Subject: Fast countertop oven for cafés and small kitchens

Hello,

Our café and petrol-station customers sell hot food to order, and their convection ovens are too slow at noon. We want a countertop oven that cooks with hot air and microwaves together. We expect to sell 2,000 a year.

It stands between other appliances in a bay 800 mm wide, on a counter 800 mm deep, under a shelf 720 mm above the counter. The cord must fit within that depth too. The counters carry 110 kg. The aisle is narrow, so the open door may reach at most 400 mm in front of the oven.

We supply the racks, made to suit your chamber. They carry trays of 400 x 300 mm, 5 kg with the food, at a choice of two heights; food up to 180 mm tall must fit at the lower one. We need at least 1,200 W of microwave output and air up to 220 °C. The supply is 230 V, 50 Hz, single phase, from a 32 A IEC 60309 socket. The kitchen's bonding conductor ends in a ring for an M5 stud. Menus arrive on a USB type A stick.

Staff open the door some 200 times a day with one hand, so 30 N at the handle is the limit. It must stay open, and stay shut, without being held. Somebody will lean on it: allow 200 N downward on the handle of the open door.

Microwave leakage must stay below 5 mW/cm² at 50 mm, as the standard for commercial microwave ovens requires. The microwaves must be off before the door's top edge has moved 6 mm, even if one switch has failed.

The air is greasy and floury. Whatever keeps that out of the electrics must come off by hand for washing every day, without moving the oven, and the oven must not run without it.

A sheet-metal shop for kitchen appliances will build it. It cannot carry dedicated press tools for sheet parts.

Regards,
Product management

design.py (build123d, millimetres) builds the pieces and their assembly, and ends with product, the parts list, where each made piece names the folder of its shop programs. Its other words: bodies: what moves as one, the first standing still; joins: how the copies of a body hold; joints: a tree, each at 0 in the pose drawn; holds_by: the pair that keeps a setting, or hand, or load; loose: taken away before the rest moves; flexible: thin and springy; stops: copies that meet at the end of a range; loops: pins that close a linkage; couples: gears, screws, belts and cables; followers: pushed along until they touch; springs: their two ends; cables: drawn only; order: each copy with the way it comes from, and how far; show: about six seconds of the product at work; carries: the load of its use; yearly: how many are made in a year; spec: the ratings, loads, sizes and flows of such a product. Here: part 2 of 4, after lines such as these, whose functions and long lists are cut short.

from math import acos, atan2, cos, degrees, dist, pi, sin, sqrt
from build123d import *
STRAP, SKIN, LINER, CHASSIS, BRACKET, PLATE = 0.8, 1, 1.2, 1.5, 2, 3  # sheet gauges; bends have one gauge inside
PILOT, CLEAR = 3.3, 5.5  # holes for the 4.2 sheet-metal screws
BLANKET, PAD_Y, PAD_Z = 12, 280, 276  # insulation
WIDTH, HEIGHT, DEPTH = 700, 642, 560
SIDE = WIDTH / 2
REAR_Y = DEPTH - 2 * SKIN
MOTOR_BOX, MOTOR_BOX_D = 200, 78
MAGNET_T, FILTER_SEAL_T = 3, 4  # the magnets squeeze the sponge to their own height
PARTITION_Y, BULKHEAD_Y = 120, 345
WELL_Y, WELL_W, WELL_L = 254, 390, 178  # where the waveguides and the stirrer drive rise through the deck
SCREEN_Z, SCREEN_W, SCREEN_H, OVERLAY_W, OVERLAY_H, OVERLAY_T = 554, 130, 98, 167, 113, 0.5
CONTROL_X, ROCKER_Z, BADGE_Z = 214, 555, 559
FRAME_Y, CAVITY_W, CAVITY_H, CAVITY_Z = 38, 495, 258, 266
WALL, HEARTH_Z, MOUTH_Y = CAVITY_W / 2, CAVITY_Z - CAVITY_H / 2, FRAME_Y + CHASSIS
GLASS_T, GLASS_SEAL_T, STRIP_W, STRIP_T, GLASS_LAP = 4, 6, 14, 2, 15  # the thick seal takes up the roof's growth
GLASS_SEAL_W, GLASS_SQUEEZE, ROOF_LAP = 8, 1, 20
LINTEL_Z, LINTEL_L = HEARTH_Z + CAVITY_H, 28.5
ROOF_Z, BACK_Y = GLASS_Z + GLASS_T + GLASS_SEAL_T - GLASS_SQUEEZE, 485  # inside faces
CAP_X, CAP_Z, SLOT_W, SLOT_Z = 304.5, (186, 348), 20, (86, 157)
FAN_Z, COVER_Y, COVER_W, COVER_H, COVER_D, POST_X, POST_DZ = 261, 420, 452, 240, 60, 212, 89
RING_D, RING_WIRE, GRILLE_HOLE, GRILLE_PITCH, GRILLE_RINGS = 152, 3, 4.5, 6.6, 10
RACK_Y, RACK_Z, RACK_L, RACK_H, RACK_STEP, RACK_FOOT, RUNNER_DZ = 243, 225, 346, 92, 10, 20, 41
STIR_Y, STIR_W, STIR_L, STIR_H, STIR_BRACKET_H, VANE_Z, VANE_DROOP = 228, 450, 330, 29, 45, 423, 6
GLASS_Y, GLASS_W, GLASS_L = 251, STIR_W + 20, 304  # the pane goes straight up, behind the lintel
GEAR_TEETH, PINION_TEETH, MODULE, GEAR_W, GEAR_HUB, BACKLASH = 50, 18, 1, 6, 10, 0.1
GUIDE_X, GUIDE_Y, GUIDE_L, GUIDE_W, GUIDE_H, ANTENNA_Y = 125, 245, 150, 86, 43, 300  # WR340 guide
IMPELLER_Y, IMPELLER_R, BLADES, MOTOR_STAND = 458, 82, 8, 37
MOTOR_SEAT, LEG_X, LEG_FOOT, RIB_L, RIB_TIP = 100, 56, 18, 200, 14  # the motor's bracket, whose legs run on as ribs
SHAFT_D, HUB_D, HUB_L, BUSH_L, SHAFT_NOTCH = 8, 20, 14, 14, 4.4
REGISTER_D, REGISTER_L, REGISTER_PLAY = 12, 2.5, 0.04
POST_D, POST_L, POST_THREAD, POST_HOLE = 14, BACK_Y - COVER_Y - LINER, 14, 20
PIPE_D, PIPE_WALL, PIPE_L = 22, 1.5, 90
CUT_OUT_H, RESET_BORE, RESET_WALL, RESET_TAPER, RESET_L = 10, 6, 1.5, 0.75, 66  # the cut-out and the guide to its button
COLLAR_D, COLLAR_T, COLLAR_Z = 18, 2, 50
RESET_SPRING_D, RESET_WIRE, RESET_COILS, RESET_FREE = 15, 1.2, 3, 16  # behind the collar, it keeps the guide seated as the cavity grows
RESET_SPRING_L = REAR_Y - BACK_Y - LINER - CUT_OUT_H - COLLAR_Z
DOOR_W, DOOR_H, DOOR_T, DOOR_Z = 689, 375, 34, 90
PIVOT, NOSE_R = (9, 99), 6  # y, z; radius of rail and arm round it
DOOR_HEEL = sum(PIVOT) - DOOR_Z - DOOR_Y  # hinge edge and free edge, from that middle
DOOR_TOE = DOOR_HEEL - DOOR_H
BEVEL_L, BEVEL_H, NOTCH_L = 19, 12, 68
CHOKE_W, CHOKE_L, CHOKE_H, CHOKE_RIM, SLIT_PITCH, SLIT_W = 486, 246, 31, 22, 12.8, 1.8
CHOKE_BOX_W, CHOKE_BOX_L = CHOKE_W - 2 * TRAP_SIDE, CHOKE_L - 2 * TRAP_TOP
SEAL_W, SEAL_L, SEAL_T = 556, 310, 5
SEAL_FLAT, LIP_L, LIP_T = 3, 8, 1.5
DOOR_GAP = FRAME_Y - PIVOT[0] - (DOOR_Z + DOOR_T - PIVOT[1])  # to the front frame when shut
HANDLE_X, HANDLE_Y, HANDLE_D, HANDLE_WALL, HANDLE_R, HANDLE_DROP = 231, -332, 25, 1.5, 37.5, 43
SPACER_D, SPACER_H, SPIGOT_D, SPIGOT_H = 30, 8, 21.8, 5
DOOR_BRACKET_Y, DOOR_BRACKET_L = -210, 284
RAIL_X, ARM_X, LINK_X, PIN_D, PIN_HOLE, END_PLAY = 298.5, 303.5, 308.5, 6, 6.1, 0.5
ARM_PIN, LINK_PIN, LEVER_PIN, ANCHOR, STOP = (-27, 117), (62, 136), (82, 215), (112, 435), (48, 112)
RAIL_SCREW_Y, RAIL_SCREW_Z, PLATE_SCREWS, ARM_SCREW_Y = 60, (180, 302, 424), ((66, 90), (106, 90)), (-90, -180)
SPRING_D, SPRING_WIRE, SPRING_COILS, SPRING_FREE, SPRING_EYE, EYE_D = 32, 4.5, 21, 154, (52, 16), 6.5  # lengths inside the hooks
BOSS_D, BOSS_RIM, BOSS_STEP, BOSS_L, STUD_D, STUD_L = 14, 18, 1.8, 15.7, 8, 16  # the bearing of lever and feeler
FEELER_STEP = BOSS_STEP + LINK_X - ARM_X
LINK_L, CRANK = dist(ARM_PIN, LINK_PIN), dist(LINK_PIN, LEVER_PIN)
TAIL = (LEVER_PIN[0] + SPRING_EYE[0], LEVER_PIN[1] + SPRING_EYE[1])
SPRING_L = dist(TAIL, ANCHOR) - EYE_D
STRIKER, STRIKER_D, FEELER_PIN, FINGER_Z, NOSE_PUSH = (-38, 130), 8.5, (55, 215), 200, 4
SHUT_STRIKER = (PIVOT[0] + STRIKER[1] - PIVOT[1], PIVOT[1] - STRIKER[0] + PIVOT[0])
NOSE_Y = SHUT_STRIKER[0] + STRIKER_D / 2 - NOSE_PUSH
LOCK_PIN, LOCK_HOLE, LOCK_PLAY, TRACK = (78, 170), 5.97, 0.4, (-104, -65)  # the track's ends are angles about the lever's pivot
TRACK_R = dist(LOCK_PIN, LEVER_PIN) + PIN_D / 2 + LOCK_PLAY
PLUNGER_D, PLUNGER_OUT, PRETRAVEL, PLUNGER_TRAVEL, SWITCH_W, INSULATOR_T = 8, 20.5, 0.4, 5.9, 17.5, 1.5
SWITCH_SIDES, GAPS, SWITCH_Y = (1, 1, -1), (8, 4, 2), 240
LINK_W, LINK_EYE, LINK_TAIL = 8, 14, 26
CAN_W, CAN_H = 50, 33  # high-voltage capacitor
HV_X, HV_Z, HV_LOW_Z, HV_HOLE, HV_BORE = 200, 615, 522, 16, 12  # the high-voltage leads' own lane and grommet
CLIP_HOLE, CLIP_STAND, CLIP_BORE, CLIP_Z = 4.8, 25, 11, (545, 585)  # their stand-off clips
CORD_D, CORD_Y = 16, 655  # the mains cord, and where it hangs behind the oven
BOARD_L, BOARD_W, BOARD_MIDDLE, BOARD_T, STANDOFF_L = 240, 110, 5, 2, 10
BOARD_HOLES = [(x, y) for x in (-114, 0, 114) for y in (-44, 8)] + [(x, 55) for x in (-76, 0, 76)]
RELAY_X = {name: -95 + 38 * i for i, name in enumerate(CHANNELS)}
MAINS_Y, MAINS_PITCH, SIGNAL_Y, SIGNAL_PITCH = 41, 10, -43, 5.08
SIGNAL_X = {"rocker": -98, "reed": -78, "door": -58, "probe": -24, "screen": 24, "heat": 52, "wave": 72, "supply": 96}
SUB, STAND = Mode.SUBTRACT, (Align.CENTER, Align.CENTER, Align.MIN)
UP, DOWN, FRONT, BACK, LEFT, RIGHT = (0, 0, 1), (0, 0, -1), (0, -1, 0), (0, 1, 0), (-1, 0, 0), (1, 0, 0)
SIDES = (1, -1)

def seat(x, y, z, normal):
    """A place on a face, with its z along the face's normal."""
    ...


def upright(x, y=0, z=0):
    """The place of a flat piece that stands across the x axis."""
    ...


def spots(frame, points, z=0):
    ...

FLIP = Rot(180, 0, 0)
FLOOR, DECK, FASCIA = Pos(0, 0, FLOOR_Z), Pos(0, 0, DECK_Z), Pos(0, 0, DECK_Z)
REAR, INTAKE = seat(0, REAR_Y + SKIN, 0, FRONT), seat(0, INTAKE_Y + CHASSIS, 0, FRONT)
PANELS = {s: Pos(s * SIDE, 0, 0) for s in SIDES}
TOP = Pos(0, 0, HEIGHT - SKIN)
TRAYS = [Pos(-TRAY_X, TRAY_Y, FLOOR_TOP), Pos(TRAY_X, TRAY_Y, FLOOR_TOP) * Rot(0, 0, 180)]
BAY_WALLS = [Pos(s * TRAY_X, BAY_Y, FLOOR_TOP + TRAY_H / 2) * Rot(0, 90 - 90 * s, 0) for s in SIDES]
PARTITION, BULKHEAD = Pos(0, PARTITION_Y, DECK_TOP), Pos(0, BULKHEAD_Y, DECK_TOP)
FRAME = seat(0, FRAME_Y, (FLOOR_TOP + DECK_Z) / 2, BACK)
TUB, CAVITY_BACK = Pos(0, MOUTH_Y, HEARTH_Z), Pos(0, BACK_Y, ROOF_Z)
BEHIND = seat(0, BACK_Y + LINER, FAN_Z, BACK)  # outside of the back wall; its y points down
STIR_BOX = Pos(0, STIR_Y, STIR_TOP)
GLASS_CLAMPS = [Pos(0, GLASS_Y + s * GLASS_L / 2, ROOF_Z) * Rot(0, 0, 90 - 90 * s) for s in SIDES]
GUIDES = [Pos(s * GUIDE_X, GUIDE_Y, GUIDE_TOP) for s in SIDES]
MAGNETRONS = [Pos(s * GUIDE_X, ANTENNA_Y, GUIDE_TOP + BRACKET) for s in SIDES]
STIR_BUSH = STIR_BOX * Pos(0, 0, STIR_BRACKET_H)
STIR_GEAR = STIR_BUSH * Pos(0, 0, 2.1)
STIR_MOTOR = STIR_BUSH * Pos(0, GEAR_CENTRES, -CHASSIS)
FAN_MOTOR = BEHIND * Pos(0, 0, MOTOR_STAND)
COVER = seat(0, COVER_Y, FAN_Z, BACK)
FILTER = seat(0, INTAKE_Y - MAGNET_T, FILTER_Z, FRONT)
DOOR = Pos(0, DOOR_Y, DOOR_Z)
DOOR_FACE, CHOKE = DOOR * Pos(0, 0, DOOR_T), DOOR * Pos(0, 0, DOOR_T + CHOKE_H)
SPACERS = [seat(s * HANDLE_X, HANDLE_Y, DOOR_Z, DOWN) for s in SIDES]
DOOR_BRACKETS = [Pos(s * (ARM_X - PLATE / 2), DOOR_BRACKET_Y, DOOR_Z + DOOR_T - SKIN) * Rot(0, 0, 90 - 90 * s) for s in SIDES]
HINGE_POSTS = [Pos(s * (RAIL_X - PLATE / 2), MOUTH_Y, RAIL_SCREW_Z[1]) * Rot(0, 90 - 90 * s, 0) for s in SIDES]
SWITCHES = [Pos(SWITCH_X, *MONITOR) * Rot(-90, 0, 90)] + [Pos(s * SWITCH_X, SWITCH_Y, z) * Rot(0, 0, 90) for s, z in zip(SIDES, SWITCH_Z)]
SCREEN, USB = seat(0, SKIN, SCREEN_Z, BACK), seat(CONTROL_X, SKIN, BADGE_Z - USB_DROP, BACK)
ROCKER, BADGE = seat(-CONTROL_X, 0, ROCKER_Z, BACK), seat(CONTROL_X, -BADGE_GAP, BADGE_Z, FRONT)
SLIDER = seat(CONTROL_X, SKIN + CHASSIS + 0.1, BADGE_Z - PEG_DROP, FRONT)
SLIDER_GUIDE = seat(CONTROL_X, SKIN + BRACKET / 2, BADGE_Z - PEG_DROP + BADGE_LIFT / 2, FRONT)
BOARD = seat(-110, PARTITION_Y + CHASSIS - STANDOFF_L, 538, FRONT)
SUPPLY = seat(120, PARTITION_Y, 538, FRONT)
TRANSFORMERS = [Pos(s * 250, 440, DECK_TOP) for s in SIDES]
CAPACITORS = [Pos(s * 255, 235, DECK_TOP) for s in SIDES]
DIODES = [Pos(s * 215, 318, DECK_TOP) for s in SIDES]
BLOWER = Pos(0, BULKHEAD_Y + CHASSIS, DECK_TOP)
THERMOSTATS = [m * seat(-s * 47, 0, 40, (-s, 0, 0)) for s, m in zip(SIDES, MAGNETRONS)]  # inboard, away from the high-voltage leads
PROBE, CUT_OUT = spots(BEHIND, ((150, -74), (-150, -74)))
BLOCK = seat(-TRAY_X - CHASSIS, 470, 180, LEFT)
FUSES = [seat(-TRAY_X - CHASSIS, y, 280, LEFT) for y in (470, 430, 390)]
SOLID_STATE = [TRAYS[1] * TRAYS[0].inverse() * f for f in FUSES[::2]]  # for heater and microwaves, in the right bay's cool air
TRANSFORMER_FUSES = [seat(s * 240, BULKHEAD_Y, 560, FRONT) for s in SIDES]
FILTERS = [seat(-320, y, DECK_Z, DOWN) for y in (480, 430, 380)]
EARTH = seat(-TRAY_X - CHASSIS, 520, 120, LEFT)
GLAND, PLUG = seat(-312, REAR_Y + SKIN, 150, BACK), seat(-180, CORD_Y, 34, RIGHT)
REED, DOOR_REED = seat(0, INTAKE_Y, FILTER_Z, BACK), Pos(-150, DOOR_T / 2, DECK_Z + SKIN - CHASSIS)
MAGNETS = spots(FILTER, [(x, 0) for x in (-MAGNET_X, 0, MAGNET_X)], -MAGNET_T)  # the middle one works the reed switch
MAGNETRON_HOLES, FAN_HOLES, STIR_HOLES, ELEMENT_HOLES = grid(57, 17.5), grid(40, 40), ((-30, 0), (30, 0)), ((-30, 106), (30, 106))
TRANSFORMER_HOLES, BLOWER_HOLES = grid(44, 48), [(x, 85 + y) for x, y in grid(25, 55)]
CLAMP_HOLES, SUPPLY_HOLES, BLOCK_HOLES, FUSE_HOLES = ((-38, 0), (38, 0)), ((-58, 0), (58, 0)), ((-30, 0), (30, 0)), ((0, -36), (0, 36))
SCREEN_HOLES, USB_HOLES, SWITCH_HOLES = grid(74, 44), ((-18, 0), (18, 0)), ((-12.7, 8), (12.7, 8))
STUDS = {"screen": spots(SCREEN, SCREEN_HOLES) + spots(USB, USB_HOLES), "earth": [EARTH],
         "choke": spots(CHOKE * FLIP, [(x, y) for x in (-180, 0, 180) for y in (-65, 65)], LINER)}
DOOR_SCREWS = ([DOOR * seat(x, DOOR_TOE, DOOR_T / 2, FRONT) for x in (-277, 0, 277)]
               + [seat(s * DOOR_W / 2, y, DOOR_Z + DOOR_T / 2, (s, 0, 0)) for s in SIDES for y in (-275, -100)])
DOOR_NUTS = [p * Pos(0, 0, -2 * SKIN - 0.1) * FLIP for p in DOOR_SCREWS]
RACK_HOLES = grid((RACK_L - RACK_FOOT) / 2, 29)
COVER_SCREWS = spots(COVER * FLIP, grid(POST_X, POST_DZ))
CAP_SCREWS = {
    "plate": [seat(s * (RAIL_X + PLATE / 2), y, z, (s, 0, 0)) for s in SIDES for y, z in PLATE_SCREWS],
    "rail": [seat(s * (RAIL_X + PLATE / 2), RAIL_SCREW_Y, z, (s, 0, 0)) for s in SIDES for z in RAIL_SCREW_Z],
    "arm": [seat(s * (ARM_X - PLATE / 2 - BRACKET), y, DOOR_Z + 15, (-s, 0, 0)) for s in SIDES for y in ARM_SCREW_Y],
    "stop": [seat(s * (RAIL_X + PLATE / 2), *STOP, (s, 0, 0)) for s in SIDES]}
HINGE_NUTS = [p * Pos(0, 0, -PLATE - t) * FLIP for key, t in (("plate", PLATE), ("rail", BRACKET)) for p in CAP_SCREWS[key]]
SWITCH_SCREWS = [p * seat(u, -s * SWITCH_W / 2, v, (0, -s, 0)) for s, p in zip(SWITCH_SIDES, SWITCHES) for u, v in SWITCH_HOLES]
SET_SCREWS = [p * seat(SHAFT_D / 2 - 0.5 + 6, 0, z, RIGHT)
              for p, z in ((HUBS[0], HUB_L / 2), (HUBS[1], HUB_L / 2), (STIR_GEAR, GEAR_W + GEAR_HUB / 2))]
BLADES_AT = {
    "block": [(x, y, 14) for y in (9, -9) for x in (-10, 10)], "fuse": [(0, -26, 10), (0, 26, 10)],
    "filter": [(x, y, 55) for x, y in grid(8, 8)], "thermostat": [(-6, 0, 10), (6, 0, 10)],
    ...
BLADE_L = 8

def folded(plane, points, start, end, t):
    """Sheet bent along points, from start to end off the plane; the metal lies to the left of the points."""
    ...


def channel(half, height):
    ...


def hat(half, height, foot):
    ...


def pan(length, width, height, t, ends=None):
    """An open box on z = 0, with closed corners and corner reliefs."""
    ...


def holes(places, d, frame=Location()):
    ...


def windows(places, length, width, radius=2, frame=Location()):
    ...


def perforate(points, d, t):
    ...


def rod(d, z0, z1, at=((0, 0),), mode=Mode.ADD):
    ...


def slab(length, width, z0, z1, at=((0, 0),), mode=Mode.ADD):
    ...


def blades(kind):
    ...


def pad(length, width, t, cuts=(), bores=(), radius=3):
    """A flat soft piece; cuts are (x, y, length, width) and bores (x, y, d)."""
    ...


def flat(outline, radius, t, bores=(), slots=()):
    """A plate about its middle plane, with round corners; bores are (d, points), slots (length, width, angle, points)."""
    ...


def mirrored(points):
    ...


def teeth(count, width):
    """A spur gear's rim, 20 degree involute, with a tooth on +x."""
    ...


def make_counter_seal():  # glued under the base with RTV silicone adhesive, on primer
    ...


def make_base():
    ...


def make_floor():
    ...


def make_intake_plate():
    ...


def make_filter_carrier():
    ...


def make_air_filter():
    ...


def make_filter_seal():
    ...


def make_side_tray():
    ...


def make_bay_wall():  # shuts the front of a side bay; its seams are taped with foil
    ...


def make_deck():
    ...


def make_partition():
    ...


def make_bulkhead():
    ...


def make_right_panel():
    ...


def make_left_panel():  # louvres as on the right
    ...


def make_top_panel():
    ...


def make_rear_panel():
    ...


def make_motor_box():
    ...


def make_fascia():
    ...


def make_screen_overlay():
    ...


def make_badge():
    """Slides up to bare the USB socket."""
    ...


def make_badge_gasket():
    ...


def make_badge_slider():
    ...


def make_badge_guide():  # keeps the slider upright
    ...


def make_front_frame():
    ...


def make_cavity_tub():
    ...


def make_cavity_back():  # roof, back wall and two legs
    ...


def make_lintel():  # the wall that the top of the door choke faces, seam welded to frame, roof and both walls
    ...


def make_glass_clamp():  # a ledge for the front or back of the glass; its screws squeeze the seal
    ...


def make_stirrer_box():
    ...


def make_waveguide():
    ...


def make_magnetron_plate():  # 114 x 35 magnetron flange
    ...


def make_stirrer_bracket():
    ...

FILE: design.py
def make_steam_pipe():
    return make_ring(PIPE_D, PIPE_D - 2 * PIPE_WALL, PIPE_L)

def make_reset_guide():  # leads a tool past the live blades: its nose sleeves the cut-out's button, its collar is inside the panel
    bore, waist = RESET_BORE / 2, RESET_BORE / 2 + RESET_WALL + RESET_TAPER
    with BuildPart() as guide:
        with BuildSketch(Plane.XZ):
            Polygon((bore, 0), (bore + RESET_WALL, 0), (waist, COLLAR_Z - COLLAR_T), (COLLAR_D / 2, COLLAR_Z - COLLAR_T), (COLLAR_D / 2, COLLAR_Z),
                    (waist, COLLAR_Z), (waist - 0.2, RESET_L), (bore + RESET_TAPER, RESET_L), align=None)
        revolve(axis=Axis.Z)
    return guide.part


def make_reset_spring():
    return make_ring(RESET_SPRING_D, RESET_SPRING_D - 2 * RESET_WIRE, RESET_SPRING_L)


def make_cover_post():
    with BuildPart() as post:
        rod(POST_D, 0, POST_L)
        rod(8, 0, POST_THREAD, mode=SUB)
        rod(6.8, 0, POST_HOLE, mode=SUB)
    return post.part


GRILLE = [((i + j / 2) * GRILLE_PITCH, j * GRILLE_PITCH * sqrt(3) / 2) for j in range(-GRILLE_RINGS, GRILLE_RINGS + 1)
          for i in range(-GRILLE_RINGS, GRILLE_RINGS + 1) if abs(i + j) <= GRILLE_RINGS]


def make_element_cover():
    with BuildPart() as cover:
        add(folded(Plane.YZ, channel(COVER_H / 2, COVER_D), 4 - COVER_W / 2, COVER_W / 2 - 4, LINER))
        add(folded(Plane.XZ, channel(COVER_W / 2, COVER_D), 4 - COVER_H / 2, COVER_H / 2 - 4, LINER))
        windows([upright(s * COVER_W / 2, 14 * i, COVER_D / 2) for s in SIDES for i in range(-7, 8)], 9, 38)  # air outlets
        perforate(GRILLE, GRILLE_HOLE, LINER)
        slab(18, 11, 0, LINER, [(s * 67, 59) for s in SIDES], SUB)
        holes(COVER_SCREWS, 10, COVER)
    return cover.part


def make_intake_ring():
    with BuildPart() as ring:
        Torus(RING_D / 2, RING_WIRE / 2)
    return ring.part


def make_rack_support():
    with BuildPart() as support:
        add(folded(Plane.XZ, hat(RACK_L / 2 - RACK_FOOT - LINER, RACK_STEP - LINER, RACK_FOOT + LINER), -RACK_H / 2, RACK_H / 2, LINER))
        holes(spots(Location(), RACK_HOLES), 7)
    return support.part


def make_runner():
    with BuildPart() as runner:
        add(folded(Plane.YZ, channel(9.5, 10), -148, 148, LINER))
        chamfer(runner.edges().filter_by(Axis.Y).group_by(Axis.Z)[-1], 3)  # leads the rack in
    return runner.part


def make_impeller():  # centred by the hub's register, and balanced to G6.3 after welding
    with BuildPart() as impeller:
        rod(88, 0, SKIN)
        with PolarLocations(0, BLADES):
            add(folded(Plane.YZ, [(-13, 0), (1, 0), (1, 26)], 50, IMPELLER_R, SKIN))
            with Locations((IMPELLER_R / 2, -7.5, 0)):
                Box(IMPELLER_R, 11, SKIN, align=STAND)
        holes([Location()], REGISTER_D)
    return impeller.part


def make_impeller_disc():  # welded to both ends of each blade, it holds them upright at speed
    return make_ring(2 * IMPELLER_R + 4, REGISTER_D, CHASSIS)


def make_stirrer_vane():
    with BuildPart() as vane:
        add(folded(Plane.YZ, [(-50, -VANE_DROOP), (-22, 0), (22, 0)], -138, -30, SKIN))
        add(folded(Plane.YZ, [(-22, 0), (22, 0), (50, -VANE_DROOP)], 30, 138, SKIN))
        slab(70, 38, 0, SKIN)
        holes([Location()], REGISTER_D + 0.2)
    return vane.part


def set_screw_hole(z):
    with Locations(seat(0, 0, z, RIGHT)):
        Cylinder(2, HUB_D, align=STAND, mode=SUB)


def make_hub():
    with BuildPart() as hub:
        rod(HUB_D, 0, HUB_L)
        rod(REGISTER_D - REGISTER_PLAY, 0, HUB_L + REGISTER_L)
        rod(SHAFT_D, 0, HUB_L + REGISTER_L, mode=SUB)
        set_screw_hole(HUB_L / 2)
    return hub.part

def make_stirrer_gear():
    with BuildPart() as gear:
        add(teeth(GEAR_TEETH, GEAR_W))
        rod(HUB_D, 0, GEAR_W + GEAR_HUB)
        rod(SHAFT_D, 0, GEAR_W + GEAR_HUB, mode=SUB)
        set_screw_hole(GEAR_W + GEAR_HUB / 2)
    return gear.part


def make_glass_seal():  # narrow and soft, 30 Shore A, so that the clamps can squeeze it
    return pad(GLASS_W, GLASS_L, GLASS_SEAL_T, [(0, 0, GLASS_W - 2 * GLASS_SEAL_W, GLASS_L - 2 * GLASS_SEAL_W)])


def make_glass_strip():  # glued under the glass with RTV silicone adhesive, on primer
    return pad(GLASS_W, STRIP_W, STRIP_T)


def make_side_insulation():
    nuts = (RACK_L - RACK_FOOT) / 2
    return pad(BACK_Y - 75, 320, BLANKET, [(RACK_Y + s * nuts - PAD_Y, RACK_Z - PAD_Z, 24, 80) for s in SIDES])


def make_floor_insulation():
    return pad(CAVITY_W, BACK_Y - 75, BLANKET)


def make_roof_insulation():
    return pad(STIR_W, STIR_L, BLANKET, [(0, WELL_Y - STIR_Y, WELL_W, WELL_L)])


def make_collar_insulation():  # three layers cover the roof round the stirrer box
    length = BACK_Y - MOUTH_Y
    return pad(CAVITY_W + 2, length - 2, BLANKET, [(0, STIR_Y - MOUTH_Y - length / 2, STIR_W + 1, STIR_L + 1)])


def make_well_insulation():  # a comb, slid in between the waveguides and under the stirrer motor
    front = -WELL_L / 2
    notches = [(s * GUIDE_X, front, GUIDE_W + 4, 2 * (GUIDE_Y + GUIDE_L / 2 + 1 - WELL_Y - front)) for s in SIDES]
    notches += [(s * 46, front, 20, 2 * (STIR_Y + 59 - WELL_Y - front)) for s in SIDES]
    return pad(WELL_W - 1, WELL_L - 1, BLANKET, notches, [(0, STIR_Y - WELL_Y, 14)])


def make_deck_seal():  # two layers close the deck's window off, so that hot air cannot return to the blower
    return pad(WELL_W + 28, WELL_L + 28, BLANKET, [(0, 0, WELL_W, WELL_L)])


def make_rear_insulation():
    ribs = [(s * (LEG_X + LEG_FOOT / 2 + 1), 0, LEG_FOOT + 6, RIB_L + 8) for s in SIDES]
    return pad(CAVITY_W, 300, BLANKET, [(0, 0, 156, 108), (0, 106, 96, 36), (165, -92, 72, 72), (-150, -74, 40, 40), *ribs])


# Door
def hinge_notches(length):
    slab(SLOT_W + 4, 2 * length, -50, 50, [(s * CAP_X, DOOR_HEEL) for s in SIDES], SUB)


def make_door_skin():
    rim = DOOR_T - 1.5
    with BuildPart() as skin:
        add(Pos(0, DOOR_HEEL - DOOR_H / 2, 0) * pan(DOOR_W, DOOR_H, rim, SKIN))
        with BuildSketch(Plane.YZ.offset(-SIDE)), Locations((DOOR_HEEL, rim)):
            Polygon((-BEVEL_L, 0), (-2, -BEVEL_H), (1, -BEVEL_H), (1, 0), align=None)
        extrude(amount=WIDTH, mode=SUB)
        hinge_notches(3)
        holes(DOOR_SCREWS, 3.8, DOOR)
        holes(SPACERS, 7, DOOR)
    return skin.part


def make_door_frame():
    half, toe, crease = DOOR_W / 2 - SKIN - 0.1, DOOR_TOE + SKIN + 0.1, DOOR_HEEL - BEVEL_L
    with BuildPart() as frame:
        add(folded(Plane.YZ, [(DOOR_HEEL - 1.5, -BEVEL_H), (crease, 0), (toe, 0), (toe, -27)], 2.5 - half, half - 2.5, SKIN))
        add(folded(Plane.XZ, [(half, -27), (half, 0), (-half, 0), (-half, -27)], 2 - crease, -toe - 2.5, SKIN))
        hinge_notches(NOTCH_L)
        windows([Location()], 400, 170, 20)
        holes(DOOR_NUTS, 4.2, DOOR_FACE)
    return frame.part


def make_choke_box():
    with BuildPart() as box:
        add(FLIP * pan(CHOKE_BOX_W, CHOKE_BOX_L, CHOKE_H - LINER, LINER))
        holes(STUDS["choke"], 7.5, CHOKE * Pos(0, 0, -LINER))
    return box.part


def make_choke_plate():
    with BuildPart() as plate:
        add(FLIP * pan(CHOKE_W, CHOKE_L, CHOKE_RIM, LINER))
        with Locations((0, 0, -CHOKE_RIM)):
            with GridLocations(SLIT_PITCH, CHOKE_L, 37, 2):
                Box(SLIT_W, 4, CHOKE_RIM - 4, align=STAND, mode=SUB)
            with GridLocations(CHOKE_W, SLIT_PITCH, 2, 18):
                Box(4, SLIT_W, CHOKE_RIM - 4, align=STAND, mode=SUB)
    return plate.part


def make_door_seal():
    """A flat band with a soft lip, which the shut door bends by 1 mm; the door lands on a pad at each side."""
    root, tip = (SEAL_W - 2 * LIP_L, SEAL_L - 2 * LIP_L, 1), (SEAL_W, SEAL_L, 6)
    with BuildPart() as seal:
        with BuildSketch(Plane.XY.offset(SEAL_FLAT - LIP_T)):
            RectangleRounded(*root)
        with BuildSketch(Plane.XY.offset(SEAL_T - LIP_T)):
            RectangleRounded(*tip)
        loft()
        extrude(seal.faces().sort_by(Axis.Z)[-1], LIP_T)
        extrude(seal.faces().sort_by(Axis.Z)[0], SEAL_FLAT - LIP_T)
        with BuildSketch(Plane.XY.offset(SEAL_FLAT)):
            RectangleRounded(*root)
        with BuildSketch(Plane.XY.offset(SEAL_T)):
            RectangleRounded(SEAL_W - 1, SEAL_L - 1, 5.5)
        loft(mode=SUB)
        add(pad(CHOKE_BOX_W + 4, CHOKE_BOX_L + 4, SEAL_T, radius=1.5), mode=SUB)
        with GridLocations(2 * WALL + 24, 0, 2, 1):
            add(pad(12, 30, DOOR_GAP))
    return seal.part


def make_door_insulation():
    return pad(540, 290, BLANKET)


def make_handle():
    with BuildPart() as handle:
        with BuildLine(Plane.XZ):
            FilletPolyline((-HANDLE_X, 0), (-HANDLE_X, -HANDLE_DROP), (HANDLE_X, -HANDLE_DROP), (HANDLE_X, 0), radius=HANDLE_R)
        with BuildSketch(), Locations((-HANDLE_X, 0)):
            Circle(HANDLE_D / 2)
            Circle(HANDLE_D / 2 - HANDLE_WALL, mode=SUB)
        sweep()
    return handle.part


def make_handle_spacer():
    with BuildPart() as spacer:
        rod(SPACER_D, 0, SPACER_H)
        rod(SPIGOT_D, 0, SPACER_H + SPIGOT_H)
        rod(6, 0, SPACER_H + SPIGOT_H, mode=SUB)
    return spacer.part


def make_handle_plate():  # spreads the handle's load in the skin
    return flat(mirrored([(40, -22), (40, 22)]), 4, BRACKET, [(7, [(0, 0)])])


# Hinges and interlocks
def make_door_bracket():  # carries the hinge arm's moment to the door's free edge; holes for either side
    with BuildPart() as bracket:
        add(folded(Plane.XZ, [(0, -28), (0, 0), (-24, 0)], -DOOR_BRACKET_L / 2, DOOR_BRACKET_L / 2, BRACKET))
        for frame in DOOR_BRACKETS:
            holes(CAP_SCREWS["arm"], CLEAR, frame)
    return bracket.part


def make_hinge_post():  # cut away for the feeler's nut, for either side
    relief = RAIL_SCREW_Z[1] - FEELER_PIN[1]
    with BuildPart() as post:
        add(folded(Plane.XY, [(-28, 0), (0, 0), (0, 32)], -136, 136, BRACKET))
        for z in (-relief, relief):
            slab(10, 70, z - 9, z + 9, mode=SUB)
        holes(HINGE_NUTS, 6.4, HINGE_POSTS[0])
    return post.part


def make_hinge_rail():  # its slots set the door's squeeze on the seal
    y, z = PIVOT
    outline = [(y - NOSE_R, z - NOSE_R), (46, z - NOSE_R), (46, 78), (118, 78), (118, 100), (94, 124), (94, 228), (78, 250), (78, 410),
               (96, ANCHOR[1] - 8), (ANCHOR[0] + 8, ANCHOR[1] - 8), (ANCHOR[0] + 8, 446), (46, 446), (46, 124), (y - NOSE_R, z + 4.5)]
    return flat(outline, NOSE_R, PLATE, [(PIN_HOLE, [PIVOT, LEVER_PIN, FEELER_PIN]), (EYE_D, [ANCHOR]), (CLEAR, [STOP, *PLATE_SCREWS])],
                [(8, CLEAR, 0, [(RAIL_SCREW_Y, z) for z in RAIL_SCREW_Z])])


def make_hinge_arm():  # its slots centre the choke in the cavity's mouth; its horn carries the striker
    y, z, back, horn = *PIVOT, STRIKER[0] - 6, STRIKER[1] + 6
    outline = [(y + NOSE_R, z - NOSE_R), (y + NOSE_R, z + 8), (back + 10, horn), (back, horn), (back, 117), (-194, 117),
               (-194, 94), (-30, 94), (-20, z - NOSE_R)]
    return flat(outline, 5, PLATE, [(PIN_HOLE, [PIVOT, ARM_PIN]), (CLEAR, [STRIKER])], [(8, CLEAR, 0, [(y, DOOR_Z + 15) for y in ARM_SCREW_Y])])


def make_hinge_link():  # slim, to pass under the striker and the feeler's nose
    with BuildPart() as link:
        with BuildSketch() as shape:
            SlotCenterPoint(((LINK_L + LINK_TAIL) / 2, 0), (0, 0), LINK_W)
            with Locations((0, 0), (LINK_L, 0)):
                Circle(LINK_EYE / 2)
            fillet(shape.vertices().filter_by_position(Axis.X, 0, LINK_L + LINK_EYE / 2), LINK_W / 2)
            with Locations((0, 0), (LINK_L, 0)):
                Circle(PIN_HOLE / 2, mode=SUB)
        extrude(amount=PLATE / 2, both=True)
    return link.part


def make_hinge_lever():  # its toe meets the head of the stop screw
    toe, foot = STOP[0] + 4.25 - LEVER_PIN[0], STOP[1] - 7 - LEVER_PIN[1]
    u, v = LINK_PIN[0] - LEVER_PIN[0], LINK_PIN[1] - LEVER_PIN[1]
    outline = [(-5, 13), (-13, 5), (-13, -48), (toe, v + 9), (toe, foot), (toe + 14, foot),
               (SPRING_EYE[0] + 8, SPRING_EYE[1] - 6), (SPRING_EYE[0] + 8, SPRING_EYE[1] + 8)]
    lock = (LOCK_PIN[0] - LEVER_PIN[0], LOCK_PIN[1] - LEVER_PIN[1])
    return flat(outline, 4, PLATE, [(BOSS_D + 0.2, [(0, 0)]), (PIN_HOLE, [(u, v)]), (EYE_D, [SPRING_EYE]), (LOCK_HOLE, [lock])])


def make_lever_boss(step=BOSS_STEP):  # a long greased bearing
    return make_stepped([(BOSS_RIM, 0, step), (BOSS_D, 0, BOSS_L)], STUD_D)


def make_feeler():  # its nose lies behind the front frame, and at rest its hook lies on the lever's boss
    (y, z), nose, tip, hook = FEELER_PIN, SHUT_STRIKER[1], SWITCH_Y + 10, LEVER_PIN[1] + BOSS_D / 2
    start, end = (Vector(LEVER_PIN) + Vector(TRACK_R, 0).rotate(Axis.Z, angle) for angle in TRACK)
    with BuildPart() as feeler:
        with BuildSketch() as shape:
            with BuildLine():
                Polyline(start, (start.X, hook), (LEVER_PIN[0] + 4, hook), (LEVER_PIN[0] + 4, hook + 8), (y - 11.5, hook + 8),
                         (y - 11.5, nose + 12), (NOSE_Y, nose + 8), (NOSE_Y, nose - 2.5), (y - 8, nose - 2.5), (y + 5, nose + 5),
                         (115, nose + 10), (150, 188), (tip, FINGER_Z - 9), (tip, FINGER_Z), (135, FINGER_Z), (113, end.Y - 1), end)
                RadiusArc(end, start, TRACK_R)
            make_face()
            fillet(shape.vertices(), 1.5)
            for d, at in ((BOSS_D + 0.2, FEELER_PIN), (12, (RAIL_SCREW_Y, RAIL_SCREW_Z[0]))):  # the rail's screw goes in through it
                with Locations(at):
                    Circle(d / 2, mode=SUB)
        extrude(amount=PLATE / 2, both=True, dir=UP)
    return feeler.part


def make_feeler_boss():
    return make_lever_boss(FEELER_STEP)


def make_switch_plate():
    outline = [(56, 78), (124, 78), (196, 112), (266, 206), (266, 252), (212, 252), (162, 170), (110, 102), (56, 102)]
    screws = [(p.position.Y, p.position.Z) for p in SWITCH_SCREWS[:4]]
    return flat(outline, 5, PLATE, [(6.4, PLATE_SCREWS)], [(11, 4.5, 0, screws[:2]), (11, 4.5, 90, screws[2:])])


def make_switch_insulator():
    return pad(52, 30, INSULATOR_T, bores=[(u, v - 11, 4.5) for u, v in SWITCH_HOLES])


def make_capacitor_clamp():  # a thin strap, a little smaller than the can and bent 2 degrees further than it sits
    with BuildPart() as clamp:
        add(folded(Plane.XZ, hat(CAN_W / 2 - 0.2, CAN_H - 0.2, 21), -12, 12, STRAP))
        holes(spots(Location(), CLAMP_HOLES), CLEAR)
    return clamp.part


def make_relay_board():
    with BuildPart() as board:
        with Locations((0, BOARD_MIDDLE)):
            add(pad(BOARD_L, BOARD_W, BOARD_T))
        rod(3.2, 0, BOARD_T, BOARD_HOLES, SUB)
    return board.part


# Standard parts
def make_ring(outer, bore, length):
    with BuildPart() as ring:
        rod(outer, 0, length)
        if bore:
            rod(bore, 0, length, mode=SUB)
    return ring.part


def make_screw(d, length, head, height, crown, socket=0, slot=0):
    with BuildPart() as screw:
        rod(head, 0, height)
        fillet(screw.edges().sort_by(Axis.Z)[-1], crown)
        rod(d, -length, 0)
        if socket:
            with BuildSketch(Plane.XY.offset(height)):
                RegularPolygon(socket / 2, 6, major_radius=False)
            extrude(amount=-height / 2, mode=SUB)
        elif slot:
            slab(slot, head, height - 1.6, height, mode=SUB)
        else:
            slab(0.55 * head, 0.2 * d, height / 2, height, mode=SUB)
            slab(0.2 * d, 0.55 * head, height / 2, height, mode=SUB)
    return screw.part


def make_nut(d, flats, height):
    with BuildPart() as nut:
        with BuildSketch():
            RegularPolygon(flats / 2, 6, major_radius=False)
            Circle(d / 2, mode=SUB)
        extrude(amount=height)
    return nut.part


def make_flange_nut(d, flats, height, flange):
    with BuildPart() as nut:
        add(make_nut(d, flats, height))
        add(make_ring(flange, d, 1))
    return nut.part


def make_stepped(steps, bore=0):
    """A round part from (d, from, to) steps."""
    with BuildPart() as part:
        for d, z0, z1 in steps:
            rod(d, z0, z1)
        if bore:
            rod(bore, -200, 200, mode=SUB)
    return part.part


def make_rack_screw():  # on a toothed washer, DIN 6798
    with BuildPart() as screw:
        rod(11, 0, 0.7)
        add(Pos(0, 0, 0.7) * make_screw(6, 8, 10.5, 3.3, 2.6, 4))
    return screw.part


def make_shoulder_screw():  # ISO 7379
    with BuildPart() as screw:
        add(Pos(0, 0, STUD_L) * make_screw(STUD_D - 0.04, STUD_L, 13, 5.5, 0.4, 4))
        rod(6, -11, 0)
    return screw.part


def make_circlip():
    with BuildPart() as clip:
        add(make_ring(11, 5, 0.7))
        slab(8, 4.2, 0, 0.7, [(4, 0)], SUB)
    return clip.part


def make_shaft(z0, z1, collar=None, notches=()):
    """A shaft with a flat at each end for the set screws, or a notch for each."""
    with BuildPart() as shaft:
        rod(SHAFT_D - 0.04, z0, z1)
        if collar:
            rod(SHAFT_D + 1.5, collar - 4, collar)
        for start, stop in [(z - SHAFT_NOTCH / 2, z + SHAFT_NOTCH / 2) for z in notches] or [(z0, z0 + HUB_L), (z1 - HUB_L, z1)]:
            slab(2, SHAFT_D, start, stop, [(SHAFT_D / 2 + 0.5, 0)], SUB)
    return shaft.part


def make_stirrer_shaft():  # its collar lies 1 mm under the bush; its notches carry the vane when the hot hubs grow off the ceramic
    return make_shaft(VANE_Z - HUB_L, STIR_GEAR.position.Z + GEAR_W + GEAR_HUB, STIR_BUSH.position.Z - BUSH_L - 1,
                      [p.position.Z for p in SET_SCREWS[1:]])


# Bought units, drawn to their outside sizes
def make_unit(kind, slabs=(), rods=(), bores=()):
    """A bought unit from its blocks, rounds and holes, with its terminals."""
    with BuildPart() as unit:
        for sizes in slabs:
            slab(*sizes)
        for sizes in rods:
            rod(*sizes)
        for sizes in bores:
            rod(*sizes, mode=SUB)
        blades(kind)
    return unit.part


def make_magnetron_thermostat():
    return make_unit("thermostat", rods=[(18, 0, 10), (4, -5, 0)])


def make_transformer():
    return make_unit("transformer", [(104, 112, 0, 2), (104, 56, 2, 92), (66, 84, 16, 78)], bores=[(CLEAR, 0, 2, TRANSFORMER_HOLES)])


def make_capacitor():
    return make_unit("capacitor", [(CAN_W, 90, 0, CAN_H), (32, 8, 10, 24, [(0, 49)])])


def make_diode():
    return make_unit("diode", [(10, 18, 0, 1, [(0, -4)]), (8, 22, 0, 8, [(0, -20)])], bores=[(4.5, 0, 1)])


def make_fan_motor():
    return make_unit("fan", [(96, 96, 0, 2)], [(84, 2, 72), (20, -CHASSIS, 0)], [(CLEAR, 0, 2, FAN_HOLES), (SHAFT_D + 0.04, -2, 40)])


def make_stirrer_motor():
    return make_unit("stirrer", [(70, 10, -3, 0), (24, 30, -18, -6, [(0, 25)])], [(48, -18, 0)], [(3, -3, 0, STIR_HOLES), (6.1, -8.1, 0)])


def make_thermocouple():
    return make_unit("probe", rods=[(16, 0, 12), (6, -7, 0), (3, -40, 0)])


def make_cut_out():
    return make_unit("cut-out", rods=[(28, 0, CUT_OUT_H), (5, CUT_OUT_H, 16), (6, -7, 0)])


def make_solid_state_relay():
    fins = [(x, 0) for x in range(-21, 22, 7)]
    return make_unit("solid state", [(44, 84, 0, 2), (2, 58, 2, 22, fins), (44, 58, 22, 44)], bores=[(CLEAR, 0, 2, FUSE_HOLES)])


def make_power_supply():
    return make_unit("supply", [(128, 20, 0, 2), (100, 82, 0, 30)], bores=[(CLEAR, 0, 2, SUPPLY_HOLES)])


def make_terminal_block():
    return make_unit("block", [(72, 28, 0, 3), (44, 28, 0, 14)], bores=[(CLEAR, 0, 3, BLOCK_HOLES)])

def make_fuse_holder():
    return make_unit("fuse", [(18, 84, 0, 3), (18, 58, 0, 10), (10, 38, 10, 20)], bores=[(CLEAR, 0, 3, FUSE_HOLES)])


def make_mains_filter():
    return make_unit("filter", rods=[(38, 0, 55), (8, -10, 0)])


def make_reed_switch():
    return make_unit("reed", rods=[(6, 0.5, CHASSIS + 4), (11, CHASSIS + 4, 22)])


def make_screen():
    with BuildPart() as screen:
        add(make_unit("screen", [(164, 104, 0, 2), (SCREEN_W, SCREEN_H, -1.5, 20)], bores=[(7.5, 0, 2, SCREEN_HOLES)]))
        slab(117, 89, -1.5, 1, mode=SUB)
    return screen.part


def make_rocker_body():
    with BuildPart() as body:
        add(make_unit("rocker", [(25, 34, -2, 0), (22, 30, 0, 18), (12, 31.2, SKIN, 3)]))
        slab(17.4, 24.4, -2, 8, mode=SUB)
    return body.part


def make_rocker():
    with BuildPart() as rocker:
        with BuildSketch(Plane.YZ):
            Polygon((-11.5, 3), (-11.5, -2.5), (0, -3), (11.5, -6), (11.5, 3), align=None)
        extrude(amount=8.5, both=True)
        rod(3, -4, -2.2, [(0, -5.5)], SUB)
    return rocker.part


def make_usb_socket():
    with BuildPart() as socket:
        add(make_unit("usb", [(48, 13, 0, 2), (20, 11, 0, 18)], bores=[(7.5, 0, 2, USB_HOLES)]))
        slab(12.5, 5.1, 0, 9, mode=SUB)  # USB type A
    return socket.part


def make_magnetron():
    with BuildPart() as tube:
        add(make_unit("magnetron", [(128, 50, 0, 2), (94, 78, 0, 65), (70, 70, 65, 103)], [(16, -30, 0)], [(CLEAR, 0, 2, MAGNETRON_HOLES)]))
        for z in range(8, 56, 8):  # air passes between the fins
            slab(26, 78, z, z + 6, [(-27, 0), (27, 0)], SUB)
        with Locations([seat(s * 47, 0, 40, (s, 0, 0)) for s in SIDES]):
            Cylinder(2, 13, mode=SUB)
    return tube.part


def make_blower():
    with BuildPart() as blower:
        add(make_unit("blower", [(70, 130, 0, 2, [(0, 85)]), (60, 70, 0, 118, [(0, 85)])], bores=[(CLEAR, 0, 2, BLOWER_HOLES)]))
        outlets = [(s * GUIDE_X, 40) for s in SIDES]
        with Locations((0, 85, 78)):
            Cylinder(38, 2 * GUIDE_X, rotation=(0, 90, 0))
            with GridLocations(2 * GUIDE_X, 0, 2, 1):
                Cylinder(60, 80, rotation=(0, 90, 0))
        slab(80, 80, 20, 76, outlets)
        with Locations([(s * (GUIDE_X + 2), 85, 78) for s in SIDES]):
            Cylinder(46, 78, rotation=(0, 90, 0), mode=SUB)
        slab(76, 82, 22, 74, outlets, SUB)
    return blower.part


def make_element():
    with BuildPart() as element:
        add(make_unit("element", rods=[(12, -LINER, 12, ELEMENT_HOLES), (18, -5, -LINER, ELEMENT_HOLES), (8, -44, 28, ELEMENT_HOLES)]))
        with Locations((0, 0, -44), (0, 0, -30)):
            Torus(98, 4)
            Torus(110, 4)
        with PolarLocations(104, 3, 90), Locations((0, 0, -37)):
            Box(14, 2, 16)
    return element.part


def make_switch():
    with BuildPart() as switch:
        add(make_unit("switch", [(49, SWITCH_W, 0, 22)], [(12, -13, 0)], [(PLUNGER_D + 0.2, -13, 0)]))
        with Locations([(u, 0, v) for u, v in SWITCH_HOLES]):
            Cylinder(2.1, SWITCH_W, rotation=(90, 0, 0), mode=SUB)
    return switch.part


def make_pinion():
    with BuildPart() as pinion:
        with Locations(Pos(0, 0, CHASSIS + 1.6) * Rot(0, 0, -90)):
            add(teeth(PINION_TEETH, GEAR_W + 1))
        rod(6, -8, CHASSIS + 2)
    return pinion.part


def make_gland():  # PG21
    with BuildPart() as gland:
        add(make_nut(16, 33, 8))
        add(make_stepped([(28.3, -11, 0), (30, 8, 28)], 16))
    return gland.part


def make_grommet(bore, hole):
    return make_stepped([(hole + 4, -2, 0), (hole, 0, CHASSIS), (hole + 4, CHASSIS, CHASSIS + 2)], bore)


def make_lead_clip():
    """A split arrowhead snaps into the sheet; the leads are pressed into the eye, and run along x."""
    with BuildPart() as clip:
        add(make_stepped([(CLIP_HOLE, -CHASSIS, 0), (12, 0, 1.5), (4, 0, CLIP_STAND)]))
        with Locations((0, 0, -CHASSIS - 4)):
            Cone(1.5, CLIP_HOLE / 2 + 0.5, 4, align=STAND)
        slab(1.4, 8, -CHASSIS - 4, 0, mode=SUB)
        with Locations(upright(0, 0, CLIP_STAND)):
            Cylinder(CLIP_BORE / 2 + 1.5, 5)
            Cylinder(CLIP_BORE / 2, 5, mode=SUB)
        slab(5, 1, CLIP_STAND, CLIP_STAND + CLIP_BORE, mode=SUB)
    return clip.part


def make_plug():  # IEC 60309, 32 A
    return make_stepped([(30, 0, 30), (56, 30, 100), (68, 100, 112), (57, 112, 156)])


# Wiring: the looms run from the left of the deck through the grommets to each bay; a route lists its corners
BEND, SCREENED_BEND, LEAD, LAY = 4, 6, 20, 3  # bend radii in diameters; run from a terminal to its first corner; spread of a loom
LOOM = {"none": [], "deck": [(-322, 300, 505)]}
LOOM["bay"] = LOOM["deck"] + [(-322, 300, 350)]
for n in (2, 1, 0):  # a break-out under each mains filter
    LOOM[f"filter {n}"] = LOOM.get(f"filter {n + 1}", LOOM["bay"]) + [(-322, FILTERS[n].position.Y, 350)]
LOOM["back"] = LOOM["filter 0"] + [(-322, 532, 340), (-240, 532, 340)]
LOOM["over guide"], LOOM["under guide"] = (LOOM["back"] + [(-155, 524, z)] for z in (382, 288))
LOOM["fan"] = LOOM["under guide"] + [(-56, 540, 288), (-56, 618, 288)]
LOOM["signal"] = LOOM["deck"] + [(-310, 240, 505), (-310, 68, 505)]
LOOM["mains"] = LOOM["signal"] + [(-270, 66, 600)]
LOOM["left"] = LOOM["deck"] + [(-295, 295, 565)]
LOOM["middle"] = LOOM["left"] + [(-220, 215, 580), (0, 215, 580)]
LOOM["right"] = LOOM["middle"] + [(220, 215, 580), (295, 295, 565)]
LOOM["right bay"] = LOOM["right"] + [(322, 300, 505), (322, 300, 350)]
LOOM["solid state"] = LOOM["right bay"] + [(338, 400, 350)]
for s, side, bay in ((1, "right", "right bay"), (-1, "left", "bay")):  # the loop over each door switch lets it be set
    LOOM["rear " + side] = LOOM[side] + [(s * 295, 375, 565)]
    LOOM[side + " hinge"] = LOOM[bay] + [(s * 315, 305, 268), (s * 315, 260, 268), (s * 338, 231, 268), (s * 338, 231, 302)]
LOOM["rear right"] += [(226, 371, 565)]  # well ahead of the transformer's high-voltage terminals
LOOM["blower"] = LOOM["rear left"] + [(-305, 450, 590), (-190, 450, 622)]  # well behind them
LOOM["monitor"] = LOOM["right hinge"][:-1] + [(338, 231, 175)]
LOOM["base"] = LOOM["monitor"] + [(338, 231, 98), (240, 231, 98), (240, 100, 98), (240, 100, 37)]
HV_WIRE, HV_D, HV_LAY = "silicone high-voltage wire 10 kV, 1 mm2, 150 C, UL 3239", 3, 3.4  # it joins no loom
# What sits in the hot back wall has braided leads; the other mains cores are silicone, 180 C: 1.5 mm2 if 3 across, 0.5 mm2 if 2
HOT_WIRE = "glass-fibre insulated wire, 1.5 mm2 nickel-plated copper, 350 C, with steel receptacles"
PROBE_WIRE = "glass-fibre insulated type K thermocouple wire, 350 C, sleeved"
CABLES = []


def end(bay, tip, lead=LEAD):
    """A cable's end: its bay, its tip, and the first corner, straight out from there."""
    return bay, [tip.position, (tip * Pos(0, 0, lead)).position]


def ends(bay, place, kind, lead=LEAD):
    return [end(bay, place * Pos(x, y, z + BLADE_L), lead) for x, y, z in BLADES_AT[kind]]


def terminals(bay, x, y, pitch, height):
    return [end(bay, p, 25) for p in spots(BOARD, ((x - pitch / 2, y), (x + pitch / 2, y)), BOARD_T + height)]


def wire(a, b, colour, d=3, via=(), bend=BEND, braided=None):
    """A cable from end to end, along the looms between their bays or by corners of its own; each corner is an arc of bend x d."""
    out, back = LOOM[a[0]], LOOM[b[0]]
    shared = sum(p == q for p, q in zip(out, back))
    loom = out[shared - 1:][::-1] + back[shared:] if shared and out != back else []
    lay = Vector(cos(2.4 * len(CABLES)), sin(2.4 * len(CABLES)), cos(1.3 * len(CABLES))) * LAY
    corners = a[1] + [Vector(p) for p in via] + [Vector(p) + lay for p in loom] + b[1][::-1]
    ways = [(q - p).normalized() for p, q in zip(corners, corners[1:])]
    path = [(corners[0], ways[0])]
    for p, u, v in zip(corners[1:], ways, ways[1:]):
        if u.get_angle(v) > 1:
            half = (u + v).length / 2  # cosine of half the turn
            reach = bend * d * (v - u).length / 2 / half
            path += [(p - u * reach, u), (p + (v - u).normalized() * bend * d * (1 / half - 1), (u + v).normalized()), (p + v * reach, v)]
    path.append((corners[-1], ways[-1]))
    CABLES.append({"d": d, "finish": colour + " rubber", "through": [["body", list(p), list(way)] for p, way in path]})
    if braided:
        CABLES[-1] |= {"name": braided, "finish": colour + " glass-fibre braid"}


def hv_wire(a, b, corners=(), lay=(0, 0, 0)):
    """A high-voltage lead by corners of its own; lay sets it beside the others."""
    wire(a, b, "white", HV_D, via=[Vector(p) + Vector(lay) * HV_LAY for p in corners])
    CABLES[-1]["name"] = HV_WIRE


relay = {name: terminals("mains", x, MAINS_Y, MAINS_PITCH, 19) for name, x in RELAY_X.items()}
signal = {name: terminals("signal", x, SIGNAL_Y, SIGNAL_PITCH, 10) for name, x in SIGNAL_X.items()}
block = ends("none", BLOCK, "block", 34)  # live and neutral in, live and neutral out
fuses = [ends("none", p, "fuse") for p in FUSES]
heat, wave, control = filters = [ends(f"filter {n}", p, "filter") for n, p in enumerate(FILTERS)]  # live in and out, neutral in and out
for fuse_ends, filter_ends in zip(fuses, filters):
    wire(block[2], fuse_ends[1], "brown")
    wire(fuse_ends[0], filter_ends[0], "brown")
    wire(block[3], filter_ends[2], "blue")
over, under = (ends(bay, CUT_OUT, "cut-out") for bay in ("over guide", "under guide"))
cut_out = over[0], under[1], over[2], under[3]  # two poles: heater in and out, microwaves in and out
element = ends("back", BEHIND, "element")[0], ends("none", BEHIND, "element")[1]
heat_switch, wave_switch = (ends("solid state", p, "solid state", 16) for p in SOLID_STATE)  # live in and out, then the 24 V input
# A door switch has common, normally open and normally closed; the monitor shorts the feed only while the door is open
monitor = ends("monitor", SWITCHES[0], "switch")
secondary, primary = (ends(bay, p, "switch", 40) for bay, p in zip(("right hinge", "left hinge"), SWITCHES[1:]))
supply = ends("signal", SUPPLY, "supply")
for a, b in [(heat[1], cut_out[0]), (cut_out[1], relay["heater"][0]), (relay["heater"][1], heat_switch[0]),
             (wave[1], cut_out[2]), (cut_out[3], secondary[0]), (secondary[1], monitor[0]), (secondary[1], primary[0]),
             (primary[1], wave_switch[0]), (control[1], supply[2])]:
    wire(a, b, "red", braided=HOT_WIRE if a in cut_out or b in cut_out else None)
wire(heat_switch[1], element[1], "red", via=[(338, 302, 340), (266.5, 302, 340), (266.5, 525, 340)], braided=HOT_WIRE)
wire(element[0], heat[3], "blue", braided=HOT_WIRE)
for a, b in [(monitor[2], wave[3]), (supply[3], control[3])]:
    wire(a, b, "blue")
for name, bay, place in (("blower", "blower", BLOWER), ("fan", "fan", FAN_MOTOR), ("stirrer", "middle", STIR_MOTOR)):
    motor = ends(bay, place, name, 15)
    wire(control[1], relay[name][0], "red", 2)
    wire(relay[name][1], motor[0], "red", 2)
    wire(motor[1], control[3], "blue", 2)
for i, bay in enumerate(("right", "left")):  # doublers; the windings' cold ends, the diodes' lugs and the anodes lie on the chassis
    windings, capacitor = ends("rear " + bay, TRANSFORMERS[i], "transformer"), ends("none", CAPACITORS[i], "capacitor")
    thermostat, filament = ends("middle", THERMOSTATS[i], "thermostat", 14), ends("none", MAGNETRONS[i], "magnetron")
    fuse = ends(bay, TRANSFORMER_FUSES[i], "fuse")
    wire(wave_switch[1], relay[f"magnetron{i + 1}"][0], "red")
    wire(relay[f"magnetron{i + 1}"][1], fuse[1], "red")
    wire(fuse[0], thermostat[0], "red")
    wire(thermostat[1], windings[0], "red")
    wire(windings[1], wave[3], "blue")
    # The three outputs rise over the mains cores to the rear clip and their own grommet; two clips hold the leads down to the capacitor
    s, outputs = SIDES[i], ends("none", TRANSFORMERS[i], "transformer", 56)[2:]
    ahead, behind = BULKHEAD_Y - CLIP_STAND, BULKHEAD_Y + CHASSIS + CLIP_STAND
    across = [(s * (HV_X + 54), behind, HV_Z), (s * HV_X, behind, HV_Z), (s * HV_X, ahead, HV_Z)]
    drop = [(s * HV_X, ahead, HV_LOW_Z), (s * HV_X, 268, HV_LOW_Z)]
    hv_wire(outputs[0], capacitor[0], across + drop, (s / 2, 0, -1))
    hv_wire(filament[0], capacitor[1], across[-1:] + drop, (-s / 2, 0, -2))
    hv_wire(capacitor[1], ends("none", DIODES[i], "diode", 30)[0])
    hv_wire(outputs[1], filament[0], across)
    hv_wire(outputs[2], filament[1], across, UP)
screen = ends("signal", SCREEN, "screen", 28)
for name, unit, d in (("supply", supply, 1.5), ("rocker", ends("signal", ROCKER, "rocker"), 1.5),
                      ("probe", ends("over guide", PROBE, "probe"), 3.5), ("reed", ends("base", REED, "reed"), 3.5),
                      ("door", ends("signal", DOOR_REED, "reed"), 1.5), ("heat", heat_switch[2:], 3.5), ("wave", wave_switch[2:], 3.5)):
    for a, b in zip(unit, signal[name]):
        wire(a, b, "black", d, braided=PROBE_WIRE if name == "probe" else None)  # sleeved where they share a loom with mains cores
wire(screen[0], signal["screen"][0], "grey", 5, bend=SCREENED_BEND)  # four cores: supply and serial link
wire(screen[1], ends("signal", USB, "usb", 30)[0], "grey", 4, bend=SCREENED_BEND)
# The cord runs straight through the gland, and its sheath ends under the terminal block; the earth core is the longest, so that it parts last
inside, sheath_end = (GLAND * Pos(0, 0, -31)).position, (BLOCK * Pos(16, 14 + CORD_D / 2, 14)).position
wire(end("none", PLUG * FLIP, 60), ("none", [sheath_end, inside]), "black", CORD_D, via=[(GLAND.position.X, CORD_Y, GLAND.position.Z)])
cores = end("none", Plane(sheath_end, z_dir=sheath_end - inside).location, 12)
for terminal, colour in zip(block, ("brown", "blue")):
    wire(cores, terminal, colour, 4, via=[(-290, 425, 158), (-330, 425, 165)])
wire(cores, end("none", EARTH * Pos(0, 0, 8), 36), "green", 4, via=[(-285, 425, 155), (-315, 425, 120)])

if __name__ == "__main__":
    screw, cap_screw = make_screw(4.2, 9.5, 8, 3.4, 1.5), make_screw(5, 10, 8.5, 5, 0.4, 4)
    rail, arm, link, lever, post = make_hinge_rail(), make_hinge_arm(), make_hinge_link(), make_hinge_lever(), make_hinge_post()
    spring, tray, guide, hub = make_ring(SPRING_D, SPRING_D - 2 * SPRING_WIRE, SPRING_L), make_side_tray(), make_waveguide(), make_hub()
    spring_way = (0, ANCHOR[0] - TAIL[0], ANCHOR[1] - TAIL[1])
    springs = [Plane((s * (RAIL_X + ARM_X) / 2, *TAIL), x_dir=RIGHT, z_dir=spring_way).location * Pos(0, 0, EYE_D / 2) for s in SIDES]
    every = lambda places: [p for group in places.values() for p in group]
    copies = lambda places, piece: [place * piece for place in places]
    assembly = Compound(children=[
        Pos(0, (REAR_Y + CHASSIS) / 2, 0) * make_counter_seal(),  # Counter seal-1
        Location() * make_base(),  # Base-1
        INTAKE * make_intake_plate(),  # Intake plate-1
        FLOOR * make_floor(),  # Floor-1
        Location() * make_filter_carrier(),  # Filter carrier-1
        FILTER * make_air_filter(),  # Air filter-1
        *copies(MAGNETS, make_ring(15, 0, MAGNET_T)),  # Filter magnet
        FILTER * Pos(0, 0, -FILTER_SEAL_T) * make_filter_seal(),  # Filter seal-1
        *copies(TRAYS, tray),  # Side tray
        *copies(BAY_WALLS, make_bay_wall()),  # Bay wall
        DECK * make_deck(),  # Deck-1
        PARTITION * make_partition(),  # Partition-1
        BULKHEAD * make_bulkhead(),  # Bulkhead-1
        PANELS[1] * make_right_panel(),  # Right panel-1
        PANELS[-1] * make_left_panel(),  # Left panel-1
        TOP * make_top_panel(),  # Top panel-1
        REAR * make_rear_panel(),  # Rear panel-1
        REAR * Pos(0, FAN_Z, -MOTOR_BOX_D) * Rot(0, 180, 0) * make_motor_box(),  # Motor box-1
        FASCIA * make_fascia(),  # Fascia-1
        seat(0, 0, SCREEN_Z, FRONT) * make_screen_overlay(),  # Screen overlay-1
        BADGE * make_badge(),  # Badge-1
        seat(CONTROL_X, 0, BADGE_Z, FRONT) * make_badge_gasket(),  # Badge gasket-1
        SLIDER * Pos(0, 0, CHASSIS / 2) * make_badge_slider(),  # Badge slider-1
        SLIDER_GUIDE * make_badge_guide(),  # Badge guide-1
        FRAME * make_front_frame(),  # Front frame-1
        TUB * make_cavity_tub(),  # Cavity tub-1
        CAVITY_BACK * make_cavity_back(),  # Cavity back-1
        Pos(0, MOUTH_Y, LINTEL_Z) * make_lintel(),  # Lintel-1
        *copies(GLASS_CLAMPS, make_glass_clamp()),  # Glass clamp

        STIR_BOX * make_stirrer_box(),  # Stirrer box-1
        *copies(GUIDES, guide),  # Waveguide
        *copies([m * Pos(0, 0, -BRACKET / 2) for m in MAGNETRONS], make_magnetron_plate()),  # Magnetron plate
        STIR_BOX * make_stirrer_bracket(),  # Stirrer bracket-1
